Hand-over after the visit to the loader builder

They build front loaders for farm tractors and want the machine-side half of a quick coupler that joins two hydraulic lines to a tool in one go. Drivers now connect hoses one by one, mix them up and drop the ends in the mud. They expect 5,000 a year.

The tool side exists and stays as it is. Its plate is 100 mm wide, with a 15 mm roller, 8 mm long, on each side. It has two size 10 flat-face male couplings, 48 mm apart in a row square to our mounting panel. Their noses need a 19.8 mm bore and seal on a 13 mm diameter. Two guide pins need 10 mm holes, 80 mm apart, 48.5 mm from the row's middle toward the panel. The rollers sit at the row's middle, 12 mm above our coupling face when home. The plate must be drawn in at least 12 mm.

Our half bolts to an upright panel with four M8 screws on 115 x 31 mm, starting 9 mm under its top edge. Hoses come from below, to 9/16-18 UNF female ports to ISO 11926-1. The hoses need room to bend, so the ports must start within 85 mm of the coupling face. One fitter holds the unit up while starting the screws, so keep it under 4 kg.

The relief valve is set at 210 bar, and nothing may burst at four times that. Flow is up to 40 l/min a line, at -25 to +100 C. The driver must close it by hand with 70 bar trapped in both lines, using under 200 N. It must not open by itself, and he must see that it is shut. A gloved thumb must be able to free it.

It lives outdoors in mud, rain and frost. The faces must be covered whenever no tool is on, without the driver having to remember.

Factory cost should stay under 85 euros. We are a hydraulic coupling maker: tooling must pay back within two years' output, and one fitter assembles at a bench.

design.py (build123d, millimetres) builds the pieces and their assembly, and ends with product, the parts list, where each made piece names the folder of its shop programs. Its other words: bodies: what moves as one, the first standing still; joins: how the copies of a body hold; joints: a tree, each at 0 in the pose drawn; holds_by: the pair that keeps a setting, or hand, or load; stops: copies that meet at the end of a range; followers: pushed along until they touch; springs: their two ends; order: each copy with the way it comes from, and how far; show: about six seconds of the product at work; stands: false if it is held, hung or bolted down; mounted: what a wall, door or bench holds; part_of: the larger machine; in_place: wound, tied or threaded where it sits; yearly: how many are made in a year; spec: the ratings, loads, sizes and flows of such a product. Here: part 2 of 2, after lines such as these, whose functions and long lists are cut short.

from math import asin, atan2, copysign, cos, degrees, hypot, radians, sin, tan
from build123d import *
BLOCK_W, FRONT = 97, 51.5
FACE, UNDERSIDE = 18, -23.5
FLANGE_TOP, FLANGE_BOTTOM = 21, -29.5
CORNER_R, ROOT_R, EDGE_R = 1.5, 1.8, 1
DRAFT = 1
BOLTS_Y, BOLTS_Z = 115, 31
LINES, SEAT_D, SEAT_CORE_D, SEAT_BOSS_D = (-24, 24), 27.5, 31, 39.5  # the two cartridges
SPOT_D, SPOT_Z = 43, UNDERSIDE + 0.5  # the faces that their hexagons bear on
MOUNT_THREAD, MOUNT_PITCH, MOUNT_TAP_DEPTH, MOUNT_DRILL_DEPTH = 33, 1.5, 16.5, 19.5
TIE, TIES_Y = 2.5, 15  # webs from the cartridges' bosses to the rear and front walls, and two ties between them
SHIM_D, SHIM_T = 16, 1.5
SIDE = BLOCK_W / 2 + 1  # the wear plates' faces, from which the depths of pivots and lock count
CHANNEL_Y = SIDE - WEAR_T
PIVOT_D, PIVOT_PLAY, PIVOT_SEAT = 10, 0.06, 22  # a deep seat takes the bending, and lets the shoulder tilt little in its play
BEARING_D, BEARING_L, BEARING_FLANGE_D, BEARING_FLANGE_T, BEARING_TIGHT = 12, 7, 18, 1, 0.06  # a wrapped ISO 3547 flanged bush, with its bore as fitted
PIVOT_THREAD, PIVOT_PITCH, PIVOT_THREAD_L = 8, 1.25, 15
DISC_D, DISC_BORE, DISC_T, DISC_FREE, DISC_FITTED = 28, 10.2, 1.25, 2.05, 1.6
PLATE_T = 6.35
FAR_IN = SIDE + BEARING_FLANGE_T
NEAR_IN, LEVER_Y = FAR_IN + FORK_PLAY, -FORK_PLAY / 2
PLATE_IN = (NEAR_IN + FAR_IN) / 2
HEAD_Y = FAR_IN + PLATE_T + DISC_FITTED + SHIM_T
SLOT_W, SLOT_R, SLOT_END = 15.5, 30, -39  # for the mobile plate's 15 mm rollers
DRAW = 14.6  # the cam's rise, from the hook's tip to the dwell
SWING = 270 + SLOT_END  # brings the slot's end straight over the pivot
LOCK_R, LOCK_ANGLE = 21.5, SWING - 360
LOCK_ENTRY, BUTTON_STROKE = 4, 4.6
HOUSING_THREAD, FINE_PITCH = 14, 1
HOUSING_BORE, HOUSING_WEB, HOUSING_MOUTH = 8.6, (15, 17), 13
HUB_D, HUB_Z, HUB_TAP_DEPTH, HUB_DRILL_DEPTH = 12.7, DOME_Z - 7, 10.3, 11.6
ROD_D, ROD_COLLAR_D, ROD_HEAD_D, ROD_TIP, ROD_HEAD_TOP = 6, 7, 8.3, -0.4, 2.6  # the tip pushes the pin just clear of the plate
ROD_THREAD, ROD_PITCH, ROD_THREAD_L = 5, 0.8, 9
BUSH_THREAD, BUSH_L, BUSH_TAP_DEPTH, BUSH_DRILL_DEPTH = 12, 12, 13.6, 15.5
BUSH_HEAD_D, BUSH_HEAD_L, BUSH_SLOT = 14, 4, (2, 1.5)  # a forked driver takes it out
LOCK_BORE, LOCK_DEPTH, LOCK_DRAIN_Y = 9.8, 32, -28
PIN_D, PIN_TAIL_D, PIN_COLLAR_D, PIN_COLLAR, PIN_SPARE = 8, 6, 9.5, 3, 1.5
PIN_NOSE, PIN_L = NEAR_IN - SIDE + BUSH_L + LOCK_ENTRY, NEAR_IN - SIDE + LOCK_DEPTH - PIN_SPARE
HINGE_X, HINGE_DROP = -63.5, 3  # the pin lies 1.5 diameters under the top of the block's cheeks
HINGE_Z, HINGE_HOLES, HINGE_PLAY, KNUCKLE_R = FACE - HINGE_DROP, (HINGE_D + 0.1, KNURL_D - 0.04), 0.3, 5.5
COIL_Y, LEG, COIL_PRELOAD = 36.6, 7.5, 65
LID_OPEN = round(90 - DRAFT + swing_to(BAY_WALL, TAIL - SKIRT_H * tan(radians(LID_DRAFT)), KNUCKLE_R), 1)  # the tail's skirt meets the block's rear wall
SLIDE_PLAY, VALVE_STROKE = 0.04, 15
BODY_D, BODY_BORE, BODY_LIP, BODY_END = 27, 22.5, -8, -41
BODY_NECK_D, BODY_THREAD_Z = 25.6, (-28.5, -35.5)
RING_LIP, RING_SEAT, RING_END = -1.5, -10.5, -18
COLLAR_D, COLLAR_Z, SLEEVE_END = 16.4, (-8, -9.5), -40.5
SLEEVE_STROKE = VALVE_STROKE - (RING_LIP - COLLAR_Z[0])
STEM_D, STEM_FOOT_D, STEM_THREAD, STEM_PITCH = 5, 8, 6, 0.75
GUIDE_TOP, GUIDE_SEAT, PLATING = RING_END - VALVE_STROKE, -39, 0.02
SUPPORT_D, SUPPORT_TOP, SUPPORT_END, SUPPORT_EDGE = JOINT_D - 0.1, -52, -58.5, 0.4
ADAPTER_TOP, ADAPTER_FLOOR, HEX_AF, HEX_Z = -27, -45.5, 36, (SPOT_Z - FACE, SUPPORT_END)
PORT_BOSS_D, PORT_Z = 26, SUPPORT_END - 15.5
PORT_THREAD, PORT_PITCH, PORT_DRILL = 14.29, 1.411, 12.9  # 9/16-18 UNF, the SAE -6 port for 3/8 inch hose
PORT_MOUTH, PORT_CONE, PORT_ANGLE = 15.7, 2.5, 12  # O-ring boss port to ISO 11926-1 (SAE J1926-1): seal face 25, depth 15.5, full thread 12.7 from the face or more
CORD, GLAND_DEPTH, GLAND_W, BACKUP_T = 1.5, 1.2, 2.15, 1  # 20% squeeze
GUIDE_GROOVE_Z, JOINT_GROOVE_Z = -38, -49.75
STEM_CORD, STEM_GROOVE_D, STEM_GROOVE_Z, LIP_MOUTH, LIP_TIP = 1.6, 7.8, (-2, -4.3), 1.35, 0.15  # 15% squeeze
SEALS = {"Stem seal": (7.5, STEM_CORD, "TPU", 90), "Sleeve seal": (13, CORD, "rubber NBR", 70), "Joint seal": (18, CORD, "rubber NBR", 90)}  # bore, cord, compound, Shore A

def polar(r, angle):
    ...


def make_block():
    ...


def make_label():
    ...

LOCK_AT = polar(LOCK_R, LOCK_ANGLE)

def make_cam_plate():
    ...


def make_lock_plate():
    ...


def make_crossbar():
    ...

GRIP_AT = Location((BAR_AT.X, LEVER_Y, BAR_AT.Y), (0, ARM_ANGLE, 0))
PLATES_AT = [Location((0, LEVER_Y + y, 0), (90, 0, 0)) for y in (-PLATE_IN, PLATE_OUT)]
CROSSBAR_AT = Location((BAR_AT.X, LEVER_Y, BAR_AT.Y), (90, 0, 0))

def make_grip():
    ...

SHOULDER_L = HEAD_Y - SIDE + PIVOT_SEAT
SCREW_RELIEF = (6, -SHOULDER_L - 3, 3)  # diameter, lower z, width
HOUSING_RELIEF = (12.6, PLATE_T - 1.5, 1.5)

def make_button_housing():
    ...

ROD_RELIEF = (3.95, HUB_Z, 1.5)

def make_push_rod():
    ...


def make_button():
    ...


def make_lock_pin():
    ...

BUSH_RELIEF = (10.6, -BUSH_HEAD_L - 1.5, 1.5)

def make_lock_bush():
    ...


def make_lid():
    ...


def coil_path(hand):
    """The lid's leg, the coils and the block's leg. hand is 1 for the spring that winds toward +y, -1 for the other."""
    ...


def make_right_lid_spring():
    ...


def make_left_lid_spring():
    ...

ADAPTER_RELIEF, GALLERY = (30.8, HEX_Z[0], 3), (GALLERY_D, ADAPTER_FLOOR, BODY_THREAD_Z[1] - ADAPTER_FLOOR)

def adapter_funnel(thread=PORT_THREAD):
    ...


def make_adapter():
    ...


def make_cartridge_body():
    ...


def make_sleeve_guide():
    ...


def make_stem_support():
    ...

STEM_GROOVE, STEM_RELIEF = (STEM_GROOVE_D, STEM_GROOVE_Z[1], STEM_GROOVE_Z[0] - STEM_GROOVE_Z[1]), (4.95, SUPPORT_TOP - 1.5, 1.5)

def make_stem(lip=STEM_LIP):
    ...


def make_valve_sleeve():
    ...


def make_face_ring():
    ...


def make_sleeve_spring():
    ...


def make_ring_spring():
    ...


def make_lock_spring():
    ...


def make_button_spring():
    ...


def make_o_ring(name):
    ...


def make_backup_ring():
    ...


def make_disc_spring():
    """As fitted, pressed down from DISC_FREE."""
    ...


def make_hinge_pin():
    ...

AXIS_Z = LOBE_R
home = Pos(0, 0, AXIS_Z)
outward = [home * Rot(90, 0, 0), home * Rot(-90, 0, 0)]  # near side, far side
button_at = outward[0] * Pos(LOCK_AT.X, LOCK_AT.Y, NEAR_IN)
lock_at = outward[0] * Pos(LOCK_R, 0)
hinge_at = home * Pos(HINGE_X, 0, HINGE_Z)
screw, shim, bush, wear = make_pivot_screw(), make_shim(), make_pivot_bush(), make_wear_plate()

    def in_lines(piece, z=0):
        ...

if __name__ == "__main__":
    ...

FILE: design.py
    assembly = Compound(children=[
        home * make_block(),  # Block-1
        home * Pos(FRONT, 0, FLANGE_TOP) * Rot(0, -DRAFT, 0) * Plane.YZ.location * Pos(0, (FACE - EDGE_R + UNDERSIDE) / 2 - FLANGE_TOP) * make_label(),  # Label-1
        *[home * Rot(90, turn, 0) * Pos(0, 0, CHANNEL_Y) * wear for turn in (0, 180)],  # Wear plate
        home * PLATES_AT[0] * make_lock_plate(),  # Lock plate-1
        home * PLATES_AT[1] * make_cam_plate(),  # Cam plate-1
        home * CROSSBAR_AT * make_crossbar(),  # Crossbar-1
        home * GRIP_AT * make_grip(),  # Grip-1
        *[side * Pos(0, 0, HEAD_Y) * screw for side in outward],  # Pivot screw
        *[side * Pos(0, 0, HEAD_Y - SHIM_T) * shim for side in outward],  # Shim ring
        *[side * Pos(0, 0, y) * bush for side, y in zip(outward, (NEAR_IN, FAR_IN))],  # Pivot bush
        outward[1] * Pos(0, 0, FAR_IN + PLATE_T) * make_disc_spring(),  # Disc spring-1
        button_at * make_button_housing(),  # Button housing-1
        button_at * make_push_rod(),  # Push rod-1
        button_at * make_button(),  # Button-1
        button_at * Pos(0, 0, ROD_HEAD_TOP) * make_button_spring(),  # Button spring-1
        lock_at * Pos(0, 0, NEAR_IN) * make_lock_pin(),  # Lock pin-1
        lock_at * Pos(0, 0, SIDE) * make_lock_bush(),  # Lock bush-1
        lock_at * Pos(0, 0, SIDE - LOCK_DEPTH) * make_lock_spring(),  # Lock spring-1
        hinge_at * Pos(0, 0, HINGE_DROP) * make_lid(),  # Lid-1
        hinge_at * Rot(90, 0, 0) * make_hinge_pin(),  # Hinge pin-1
        hinge_at * Pos(0, -COIL_Y, 0) * make_right_lid_spring(),  # Right lid spring-1
        hinge_at * Pos(0, COIL_Y, 0) * make_left_lid_spring(),  # Left lid spring-1
        *in_lines(Rot(0, 0, 30) * make_adapter()),  # Adapter
        *in_lines(make_cartridge_body()),  # Cartridge body
        *in_lines(make_sleeve_guide()),  # Sleeve guide
        *in_lines(make_stem_support()),  # Stem support
        *in_lines(make_stem()),  # Stem
        *in_lines(make_valve_sleeve()),  # Valve sleeve
        *in_lines(make_face_ring()),  # Face ring
        *in_lines(make_sleeve_spring(), GUIDE_TOP),  # Sleeve spring
        *in_lines(make_ring_spring(), GUIDE_SEAT),  # Ring spring
        *in_lines(make_o_ring("Stem seal"), STEM_GROOVE_Z[0] - STEM_CORD / 2),  # Stem seal
        *in_lines(make_o_ring("Sleeve seal"), GUIDE_GROOVE_Z + GLAND_W / 2),  # Sleeve seal
        *in_lines(make_o_ring("Joint seal"), JOINT_GROOVE_Z + GLAND_W / 2),  # Joint seal
        *in_lines(make_backup_ring(), GUIDE_GROOVE_Z + GLAND_W),  # Backup ring
    ])


def at(x, y, z):
    """A point of the block, in the product's frame."""
    return [round(x, 3), round(y, 3), round(AXIS_Z + z, 3)]


def made(material, finish, **more):
    return {"material": material, "finish": finish, **more}


def thread(male, d, pitch, start, end, x=0, y=0):
    return {"male": male, "d": d, "pitch": pitch, "from": [x, y, start], "to": [x, y, end]}


def both(name):
    return [f"{name}-1", f"{name}-2"]


def put(copy, way, travel, **more):
    return {"put": copy if isinstance(copy, list) else [copy], "from": way, "travel": travel, **more}


UP, DOWN, NEAR, FAR = [0, 0, 1], [0, 0, -1], [0, -1, 0], [0, 1, 0]
ZINC, TURNED, TOUGH = "zinc steel", "free-cutting steel 11SMnPb30", "alloy steel 42CrMo4"
WIRE = "stainless spring steel 301"
PIECES = {
    "Block": made("aluminium A380", "#232325 paint", threads=[
        *[thread(False, MOUNT_THREAD, MOUNT_PITCH, SPOT_Z, SPOT_Z + MOUNT_TAP_DEPTH, x) for x in LINES],
        {"male": False, "d": BUSH_THREAD, "pitch": FINE_PITCH, "from": [LOCK_R, BUSH_HEAD_L - SIDE, 0], "to": [LOCK_R, BUSH_TAP_DEPTH - SIDE, 0]},
        *[{"male": False, "d": PIVOT_THREAD, "pitch": PIVOT_PITCH, "from": [0, way * (SIDE - PIVOT_SEAT), 0], "to": [0, way * (TIES_Y - TIE / 2), 0]} for way in (-1, 1)]]),
    "Label": made("PET", "#f0b80c plastic"),
    "Wear plate": made("stainless steel 304", "stainless steel"),
    "Lock plate": made("case-hardening steel 16MnCr5", ZINC, threads=[thread(False, HOUSING_THREAD, FINE_PITCH, 0, PLATE_T, LOCK_AT.X, LOCK_AT.Y)]),
    "Cam plate": made("case-hardening steel 16MnCr5", ZINC),
    "Crossbar": made("structural steel S355", ZINC),
    "Grip": made("TPU", "#2a2a2c plastic"),
    "Pivot screw": made(TOUGH, ZINC, threads=[thread(True, PIVOT_THREAD, PIVOT_PITCH, -SHOULDER_L - PIVOT_THREAD_L, SCREW_RELIEF[1])]),
    "Button housing": made("steel C45", ZINC, threads=[thread(True, HOUSING_THREAD, FINE_PITCH, 0.1, HOUSING_RELIEF[1])]),
    "Push rod": made(TOUGH, ZINC, threads=[thread(True, ROD_THREAD, ROD_PITCH, HUB_Z + ROD_RELIEF[2], HUB_Z + ROD_THREAD_L)]),
    "Button": made("aluminium 6061-T6", "#a51d22 anodised", threads=[thread(False, ROD_THREAD, ROD_PITCH, HUB_Z, HUB_Z + HUB_TAP_DEPTH)]),
    "Button spring": made(WIRE, "stainless steel"),
    "Lock pin": made("stainless steel 420", "stainless steel"),
    "Lock bush": made("stainless steel 303", "stainless steel", threads=[thread(True, BUSH_THREAD, FINE_PITCH, -BUSH_L, BUSH_RELIEF[1])]),
    "Lock spring": made(WIRE, "stainless steel"),
    "Lid": made("PA6-GF30", "#2e2e30 plastic"),
    "Right lid spring": made(WIRE, "stainless steel", flexible=True),
    "Left lid spring": made(WIRE, "stainless steel", flexible=True),
    "Adapter": made("steel C45", ZINC, threads=[
        thread(True, MOUNT_THREAD, MOUNT_PITCH, HEX_Z[0] + ADAPTER_RELIEF[2], ADAPTER_TOP),
        thread(False, BODY_D, FINE_PITCH, BODY_THREAD_Z[1], ADAPTER_TOP),
        thread(False, PORT_THREAD, PORT_PITCH, PORT_Z + PORT_CONE, adapter_funnel()[-1][1])]),
    "Cartridge body": made(TURNED, ZINC, threads=[thread(True, BODY_D, FINE_PITCH, *BODY_THREAD_Z)]),
    "Sleeve guide": made(TOUGH, ZINC),
    "Stem support": made("steel C45", "blackened steel", threads=[thread(False, STEM_THREAD, STEM_PITCH, SUPPORT_END, SUPPORT_TOP)]),
    "Stem": made(TOUGH, ZINC, set=True, threads=[thread(True, STEM_THREAD, STEM_PITCH, SUPPORT_END, STEM_RELIEF[1])]),
    "Valve sleeve": made("stainless steel 420", "stainless steel"),
    "Face ring": made(TURNED, ZINC),
    "Sleeve spring": made(WIRE, "stainless steel"),
    "Ring spring": made(WIRE, "stainless steel"),
    "Hinge pin": made("stainless steel 303", "stainless steel"),
}
BOUGHT = {
    "Shim ring": {"bought": f"DIN 988 shim washer {PIVOT_D} x {SHIM_D} x {SHIM_T}", "material": "stainless steel 304", "finish": "stainless steel"},
    "Pivot bush": {"bought": f"ISO 3547 flanged bush {PIVOT_D} x {BEARING_D} x {BEARING_L}, bronze with PTFE lining", "material": "phosphor bronze", "finish": "bronze"},
    "Disc spring": {"bought": f"DIN 2093 disc spring {DISC_D} x {DISC_BORE} x {DISC_T}, free height {DISC_FREE}, zinc flake", "material": "spring steel", "finish": ZINC},
    **{name: {"bought": f"ORING {bore}x{cord} {compound.split()[-1]} {shore} Shore A", "material": compound} for name, (bore, cord, compound, shore) in SEALS.items()},
    "Backup ring": {"bought": "scarf-cut PTFE backup ring 13 x 15.4 x 1", "material": "PTFE", "finish": "white plastic", "flexible": True},
}

def cartridge_steps(n):
    return [
        {"group": f"stem {n}", "steps": [{"put": [f"Stem-{n}"]}, put(f"Stem seal-{n}", DOWN, 65)]},  # then the lip is swaged
        {"group": f"valve {n}", "steps": [
            {"put": [f"Sleeve guide-{n}"]}, put(f"Backup ring-{n}", UP, 10), put(f"Sleeve seal-{n}", UP, 10), put(f"Joint seal-{n}", DOWN, 10),
            put(f"Sleeve spring-{n}", UP, 10), put(f"Valve sleeve-{n}", UP, 33), put(f"@stem {n}", UP, 63), put(f"Stem support-{n}", DOWN, 10)]},
        {"group": f"cartridge {n}", "steps": [
            {"put": [f"Adapter-{n}"]}, put(f"@valve {n}", UP, 35), put(f"Ring spring-{n}", UP, 43), put(f"Face ring-{n}", UP, 23), put(f"Cartridge body-{n}", UP, 45)]},
        put(f"@cartridge {n}", DOWN, 45)]


def spring_ends(copy, body, x, start, end):
    return {"copy": copy, "from": ["frame", at(x, 0, FACE + start)], "to": [body, at(x, 0, FACE + end)]}


def leg_tips(copy, hand):
    lid_tip, block_tip = (coil_path(hand) @ end + Vector(HINGE_X, -hand * COIL_Y, HINGE_Z) for end in (0, 1))
    return {"copy": copy, "from": ["frame", at(*block_tip)], "to": ["lid", at(*lid_tip)]}


HOOK_LOAD = 3400  # newtons from one line: 250 bar on the sleeve, and the valves' springs
HOOK_WAY, HOOK_AT = polar(1, SLOT_END), polar(SLOT_R + SLOT_W / 2, SLOT_END)
product = {
    "name": "Hydraulic multi-coupler, fixed half, two lines DN10",
    "yearly": 5000,
    "part_of": "tractor front loader",
    "stands": False,
    "mounted": ["Block-1"],
    "pieces": {**{name: {"folder": name.lower().replace(" ", "_"), **piece} for name, piece in PIECES.items()}, **BOUGHT},
    "bodies": {
        "frame": ["Block-1"],
        "lever": ["Lock plate-1", "Cam plate-1", "Crossbar-1", "Grip-1", *both("Pivot bush"), "Button housing-1", "Button spring-1"],
        "button": ["Button-1", "Push rod-1"],
        "lock pin": ["Lock pin-1"],
        "lid": ["Lid-1"],
        **{f"ring {n}": [f"Face ring-{n}"] for n in (1, 2)},
        **{f"sleeve {n}": [f"Valve sleeve-{n}", f"Sleeve spring-{n}"] for n in (1, 2)},
    },
    "joins": [
        *[["Crossbar-1", plate, "weld"] for plate in ("Lock plate-1", "Cam plate-1")],  # MAG, round each spigot from outside
        *[["Grip-1", core, "overmould"] for core in ("Crossbar-1", "Lock plate-1", "Cam plate-1")],
        *[[bush, plate, "press"] for bush, plate in zip(both("Pivot bush"), ("Lock plate-1", "Cam plate-1"))],
        ["Hinge pin-1", "Block-1", "press"],
        *[[stem, seal, "crimp"] for stem, seal in zip(both("Stem"), both("Stem seal"))],
        ["Label-1", "Block-1", "glue"],
        *[[plate, "Block-1", "glue"] for plate in both("Wear plate")],  # epoxy, which also keeps the steel off the bare aluminium
    ],
    "joints": [
        # The disc spring holds the lever on its way, and the lock pin locks it at SWING. The hard stop, half a degree on, is the mobile plate's roller
        {"name": "lever", "type": "hinge", "on": "frame", "moves": "lever", "at": at(0, 0, 0), "axis": FAR, "range": [0, SWING], "holds_by": ["Disc spring-1", "Cam plate-1"]},
        {"name": "button", "type": "slide", "on": "lever", "moves": "button", "at": at(LOCK_AT.X, -NEAR_IN, LOCK_AT.Y), "axis": NEAR, "range": [0, BUTTON_STROKE]},
        {"name": "lock pin", "type": "slide", "on": "frame", "moves": "lock pin", "at": at(LOCK_R, -SIDE, 0), "axis": NEAR, "range": [-PIN_SPARE, LOCK_ENTRY]},
        {"name": "lid", "type": "hinge", "on": "frame", "moves": "lid", "at": at(HINGE_X, 0, HINGE_Z), "axis": NEAR, "range": [0, LID_OPEN]},
        *[{"name": f"{name} {n}", "type": "slide", "on": "frame", "moves": f"{name} {n}", "at": at(x, 0, FACE), "axis": DOWN, "range": [0, stroke]}
          for n, x in enumerate(LINES, 1) for name, stroke in (("ring", VALVE_STROKE), ("sleeve", SLEEVE_STROKE))],
    ],
    "stops": [
        {"joint": "lever", "at": 0, "between": ["Lock plate-1", "Block-1"]},
        {"joint": "button", "at": 0, "between": ["Button-1", "Button housing-1"]},
        {"joint": "button", "at": BUTTON_STROKE, "between": ["Push rod-1", "Button housing-1"]},
        {"joint": "lid", "at": 0, "between": ["Lid-1", "Block-1"]},
        {"joint": "lid", "at": LID_OPEN, "between": ["Lid-1", "Block-1"]},
        *[{"joint": f"ring {n}", "at": end, "between": [f"Face ring-{n}", f"{other}-{n}"]} for n in (1, 2) for end, other in ((0, "Cartridge body"), (VALVE_STROKE, "Sleeve guide"))],
        *[{"joint": f"sleeve {n}", "at": 0, "between": [f"Valve sleeve-{n}", f"Stem-{n}"]} for n in (1, 2)],
    ],
    "followers": [
        {"joint": "lock pin", "between": ["Lock pin-1", "Lock plate-1", "Button housing-1", "Push rod-1"], "toward": 1},
        *[{"joint": f"sleeve {n}", "between": [f"Valve sleeve-{n}", f"Face ring-{n}"], "toward": -1} for n in (1, 2)],
    ],
    "springs": [
        {"copy": "Lock spring-1", "from": ["frame", at(LOCK_R, LOCK_DEPTH - SIDE, 0)], "to": ["lock pin", at(LOCK_R, PIN_NOSE + PIN_COLLAR - NEAR_IN, 0)]},
        {"copy": "Button spring-1", "from": ["lever", at(LOCK_AT.X, -NEAR_IN - HOUSING_WEB[0], LOCK_AT.Y)], "to": ["button", at(LOCK_AT.X, -NEAR_IN - ROD_HEAD_TOP, LOCK_AT.Y)]},
        leg_tips("Right lid spring-1", 1),
        leg_tips("Left lid spring-1", -1),
        *[spring_ends(f"Ring spring-{n}", f"ring {n}", x, GUIDE_SEAT, RING_SEAT) for n, x in enumerate(LINES, 1)],
        *[spring_ends(f"Sleeve spring-{n}", f"sleeve {n}", x, GUIDE_TOP, COLLAR_Z[1]) for n, x in enumerate(LINES, 1)],
    ],
    "order": [
        {"put": ["Block-1"]}, put("Wear plate-1", NEAR, 5), put("Wear plate-2", FAR, 5),
        *cartridge_steps(1), *cartridge_steps(2),
        put("Lock spring-1", NEAR, 35), put("Lock pin-1", NEAR, 35), put("Lock bush-1", NEAR, 15),
        {"group": "lid", "steps": [{"put": ["Lid-1"]}, put(["Right lid spring-1", "Left lid spring-1"], DOWN, 15)]},  # a short slave pin keeps them in their seats
        put("@lid", UP, 15), put("Hinge pin-1", NEAR, BLOCK_W + 5),
        {"group": "lever", "steps": [{"put": ["Crossbar-1"]}, put("Lock plate-1", NEAR, 10), put("Cam plate-1", FAR, 10),
                                     {"put": ["Grip-1"], "in_place": "poured"},  # injected round the plated lever
                                     put("Pivot bush-1", FAR, 10), put("Pivot bush-2", NEAR, 10)]},
        put("@lever", UP, 100),  # a feeler strip holds the lock pin in
        put("Shim ring-1", NEAR, 5), put("Pivot screw-1", NEAR, 50),
        put("Disc spring-1", FAR, 5), put("Shim ring-2", FAR, 5), put("Pivot screw-2", FAR, 50),  # this shim is picked, in steps of 0.1, for a drag of 1.5 to 2.5 N m
        {"group": "button", "steps": [{"put": ["Button housing-1"]}, put("Button spring-1", FAR, 20), put("Push rod-1", FAR, 30), put("Button-1", NEAR, 12)]},
        put("@button", NEAR, 10),
        put("Label-1", [1, 0, 0], 5),
    ],
    "spec": {
        "grams": 3350,
        "use": "vehicle, outdoor",
        "celsius": [-25, 100],
        "mates": [*[[adapter, "9/16-18"] for adapter in both("Adapter")], ["Block-1", f"holes {BOLTS_Y}"], ["Block-1", f"holes {BOLTS_Z}"]],
        "flows": [{"of": "hydraulic oil", "bar": 250, "bore": 9, "in": at(x, 0, FACE + PORT_Z + 2), "out": at(x + 8, 0, FACE - 2),
                   "open": {f"ring {n}": DRAW}, "shut": {f"ring {n}": 0}} for n, x in enumerate(LINES, 1)],
        "loads": [
            {"joint": "lever", "newtons": 250},
            *[{"in": f"{name}-{n}", "bar": 250} for name in ("Adapter", "Sleeve guide", "Valve sleeve") for n in (1, 2)],
            *[{"on": plate, "newtons": HOOK_LOAD, "way": [round(v, 3) for v in (HOOK_WAY.X, 0, HOOK_WAY.Y)], "at": at(HOOK_AT.X, LEVER_Y + way * (PLATE_IN + PLATE_T / 2), HOOK_AT.Y)}
              for plate, way in (("Lock plate-1", -1), ("Cam plate-1", 1))],
        ],
    },
    "show": [
        {"move": {"lid": LID_OPEN}, "seconds": 0.9},
        {"move": {"lever": SWING, "ring 1": DRAW, "ring 2": DRAW}, "seconds": 2.2},
        {"move": {"button": LOCK_ENTRY - ROD_TIP}, "seconds": 0.3},  # the pin catches, and throws the button out
        {"move": {"button": 0}, "seconds": 0.6},  # a thumb frees it
        {"move": {"lever": 0, "ring 1": 0, "ring 2": 0}, "seconds": 1.6},
        {"move": {"lid": 0}, "seconds": 0.6},
    ],
}
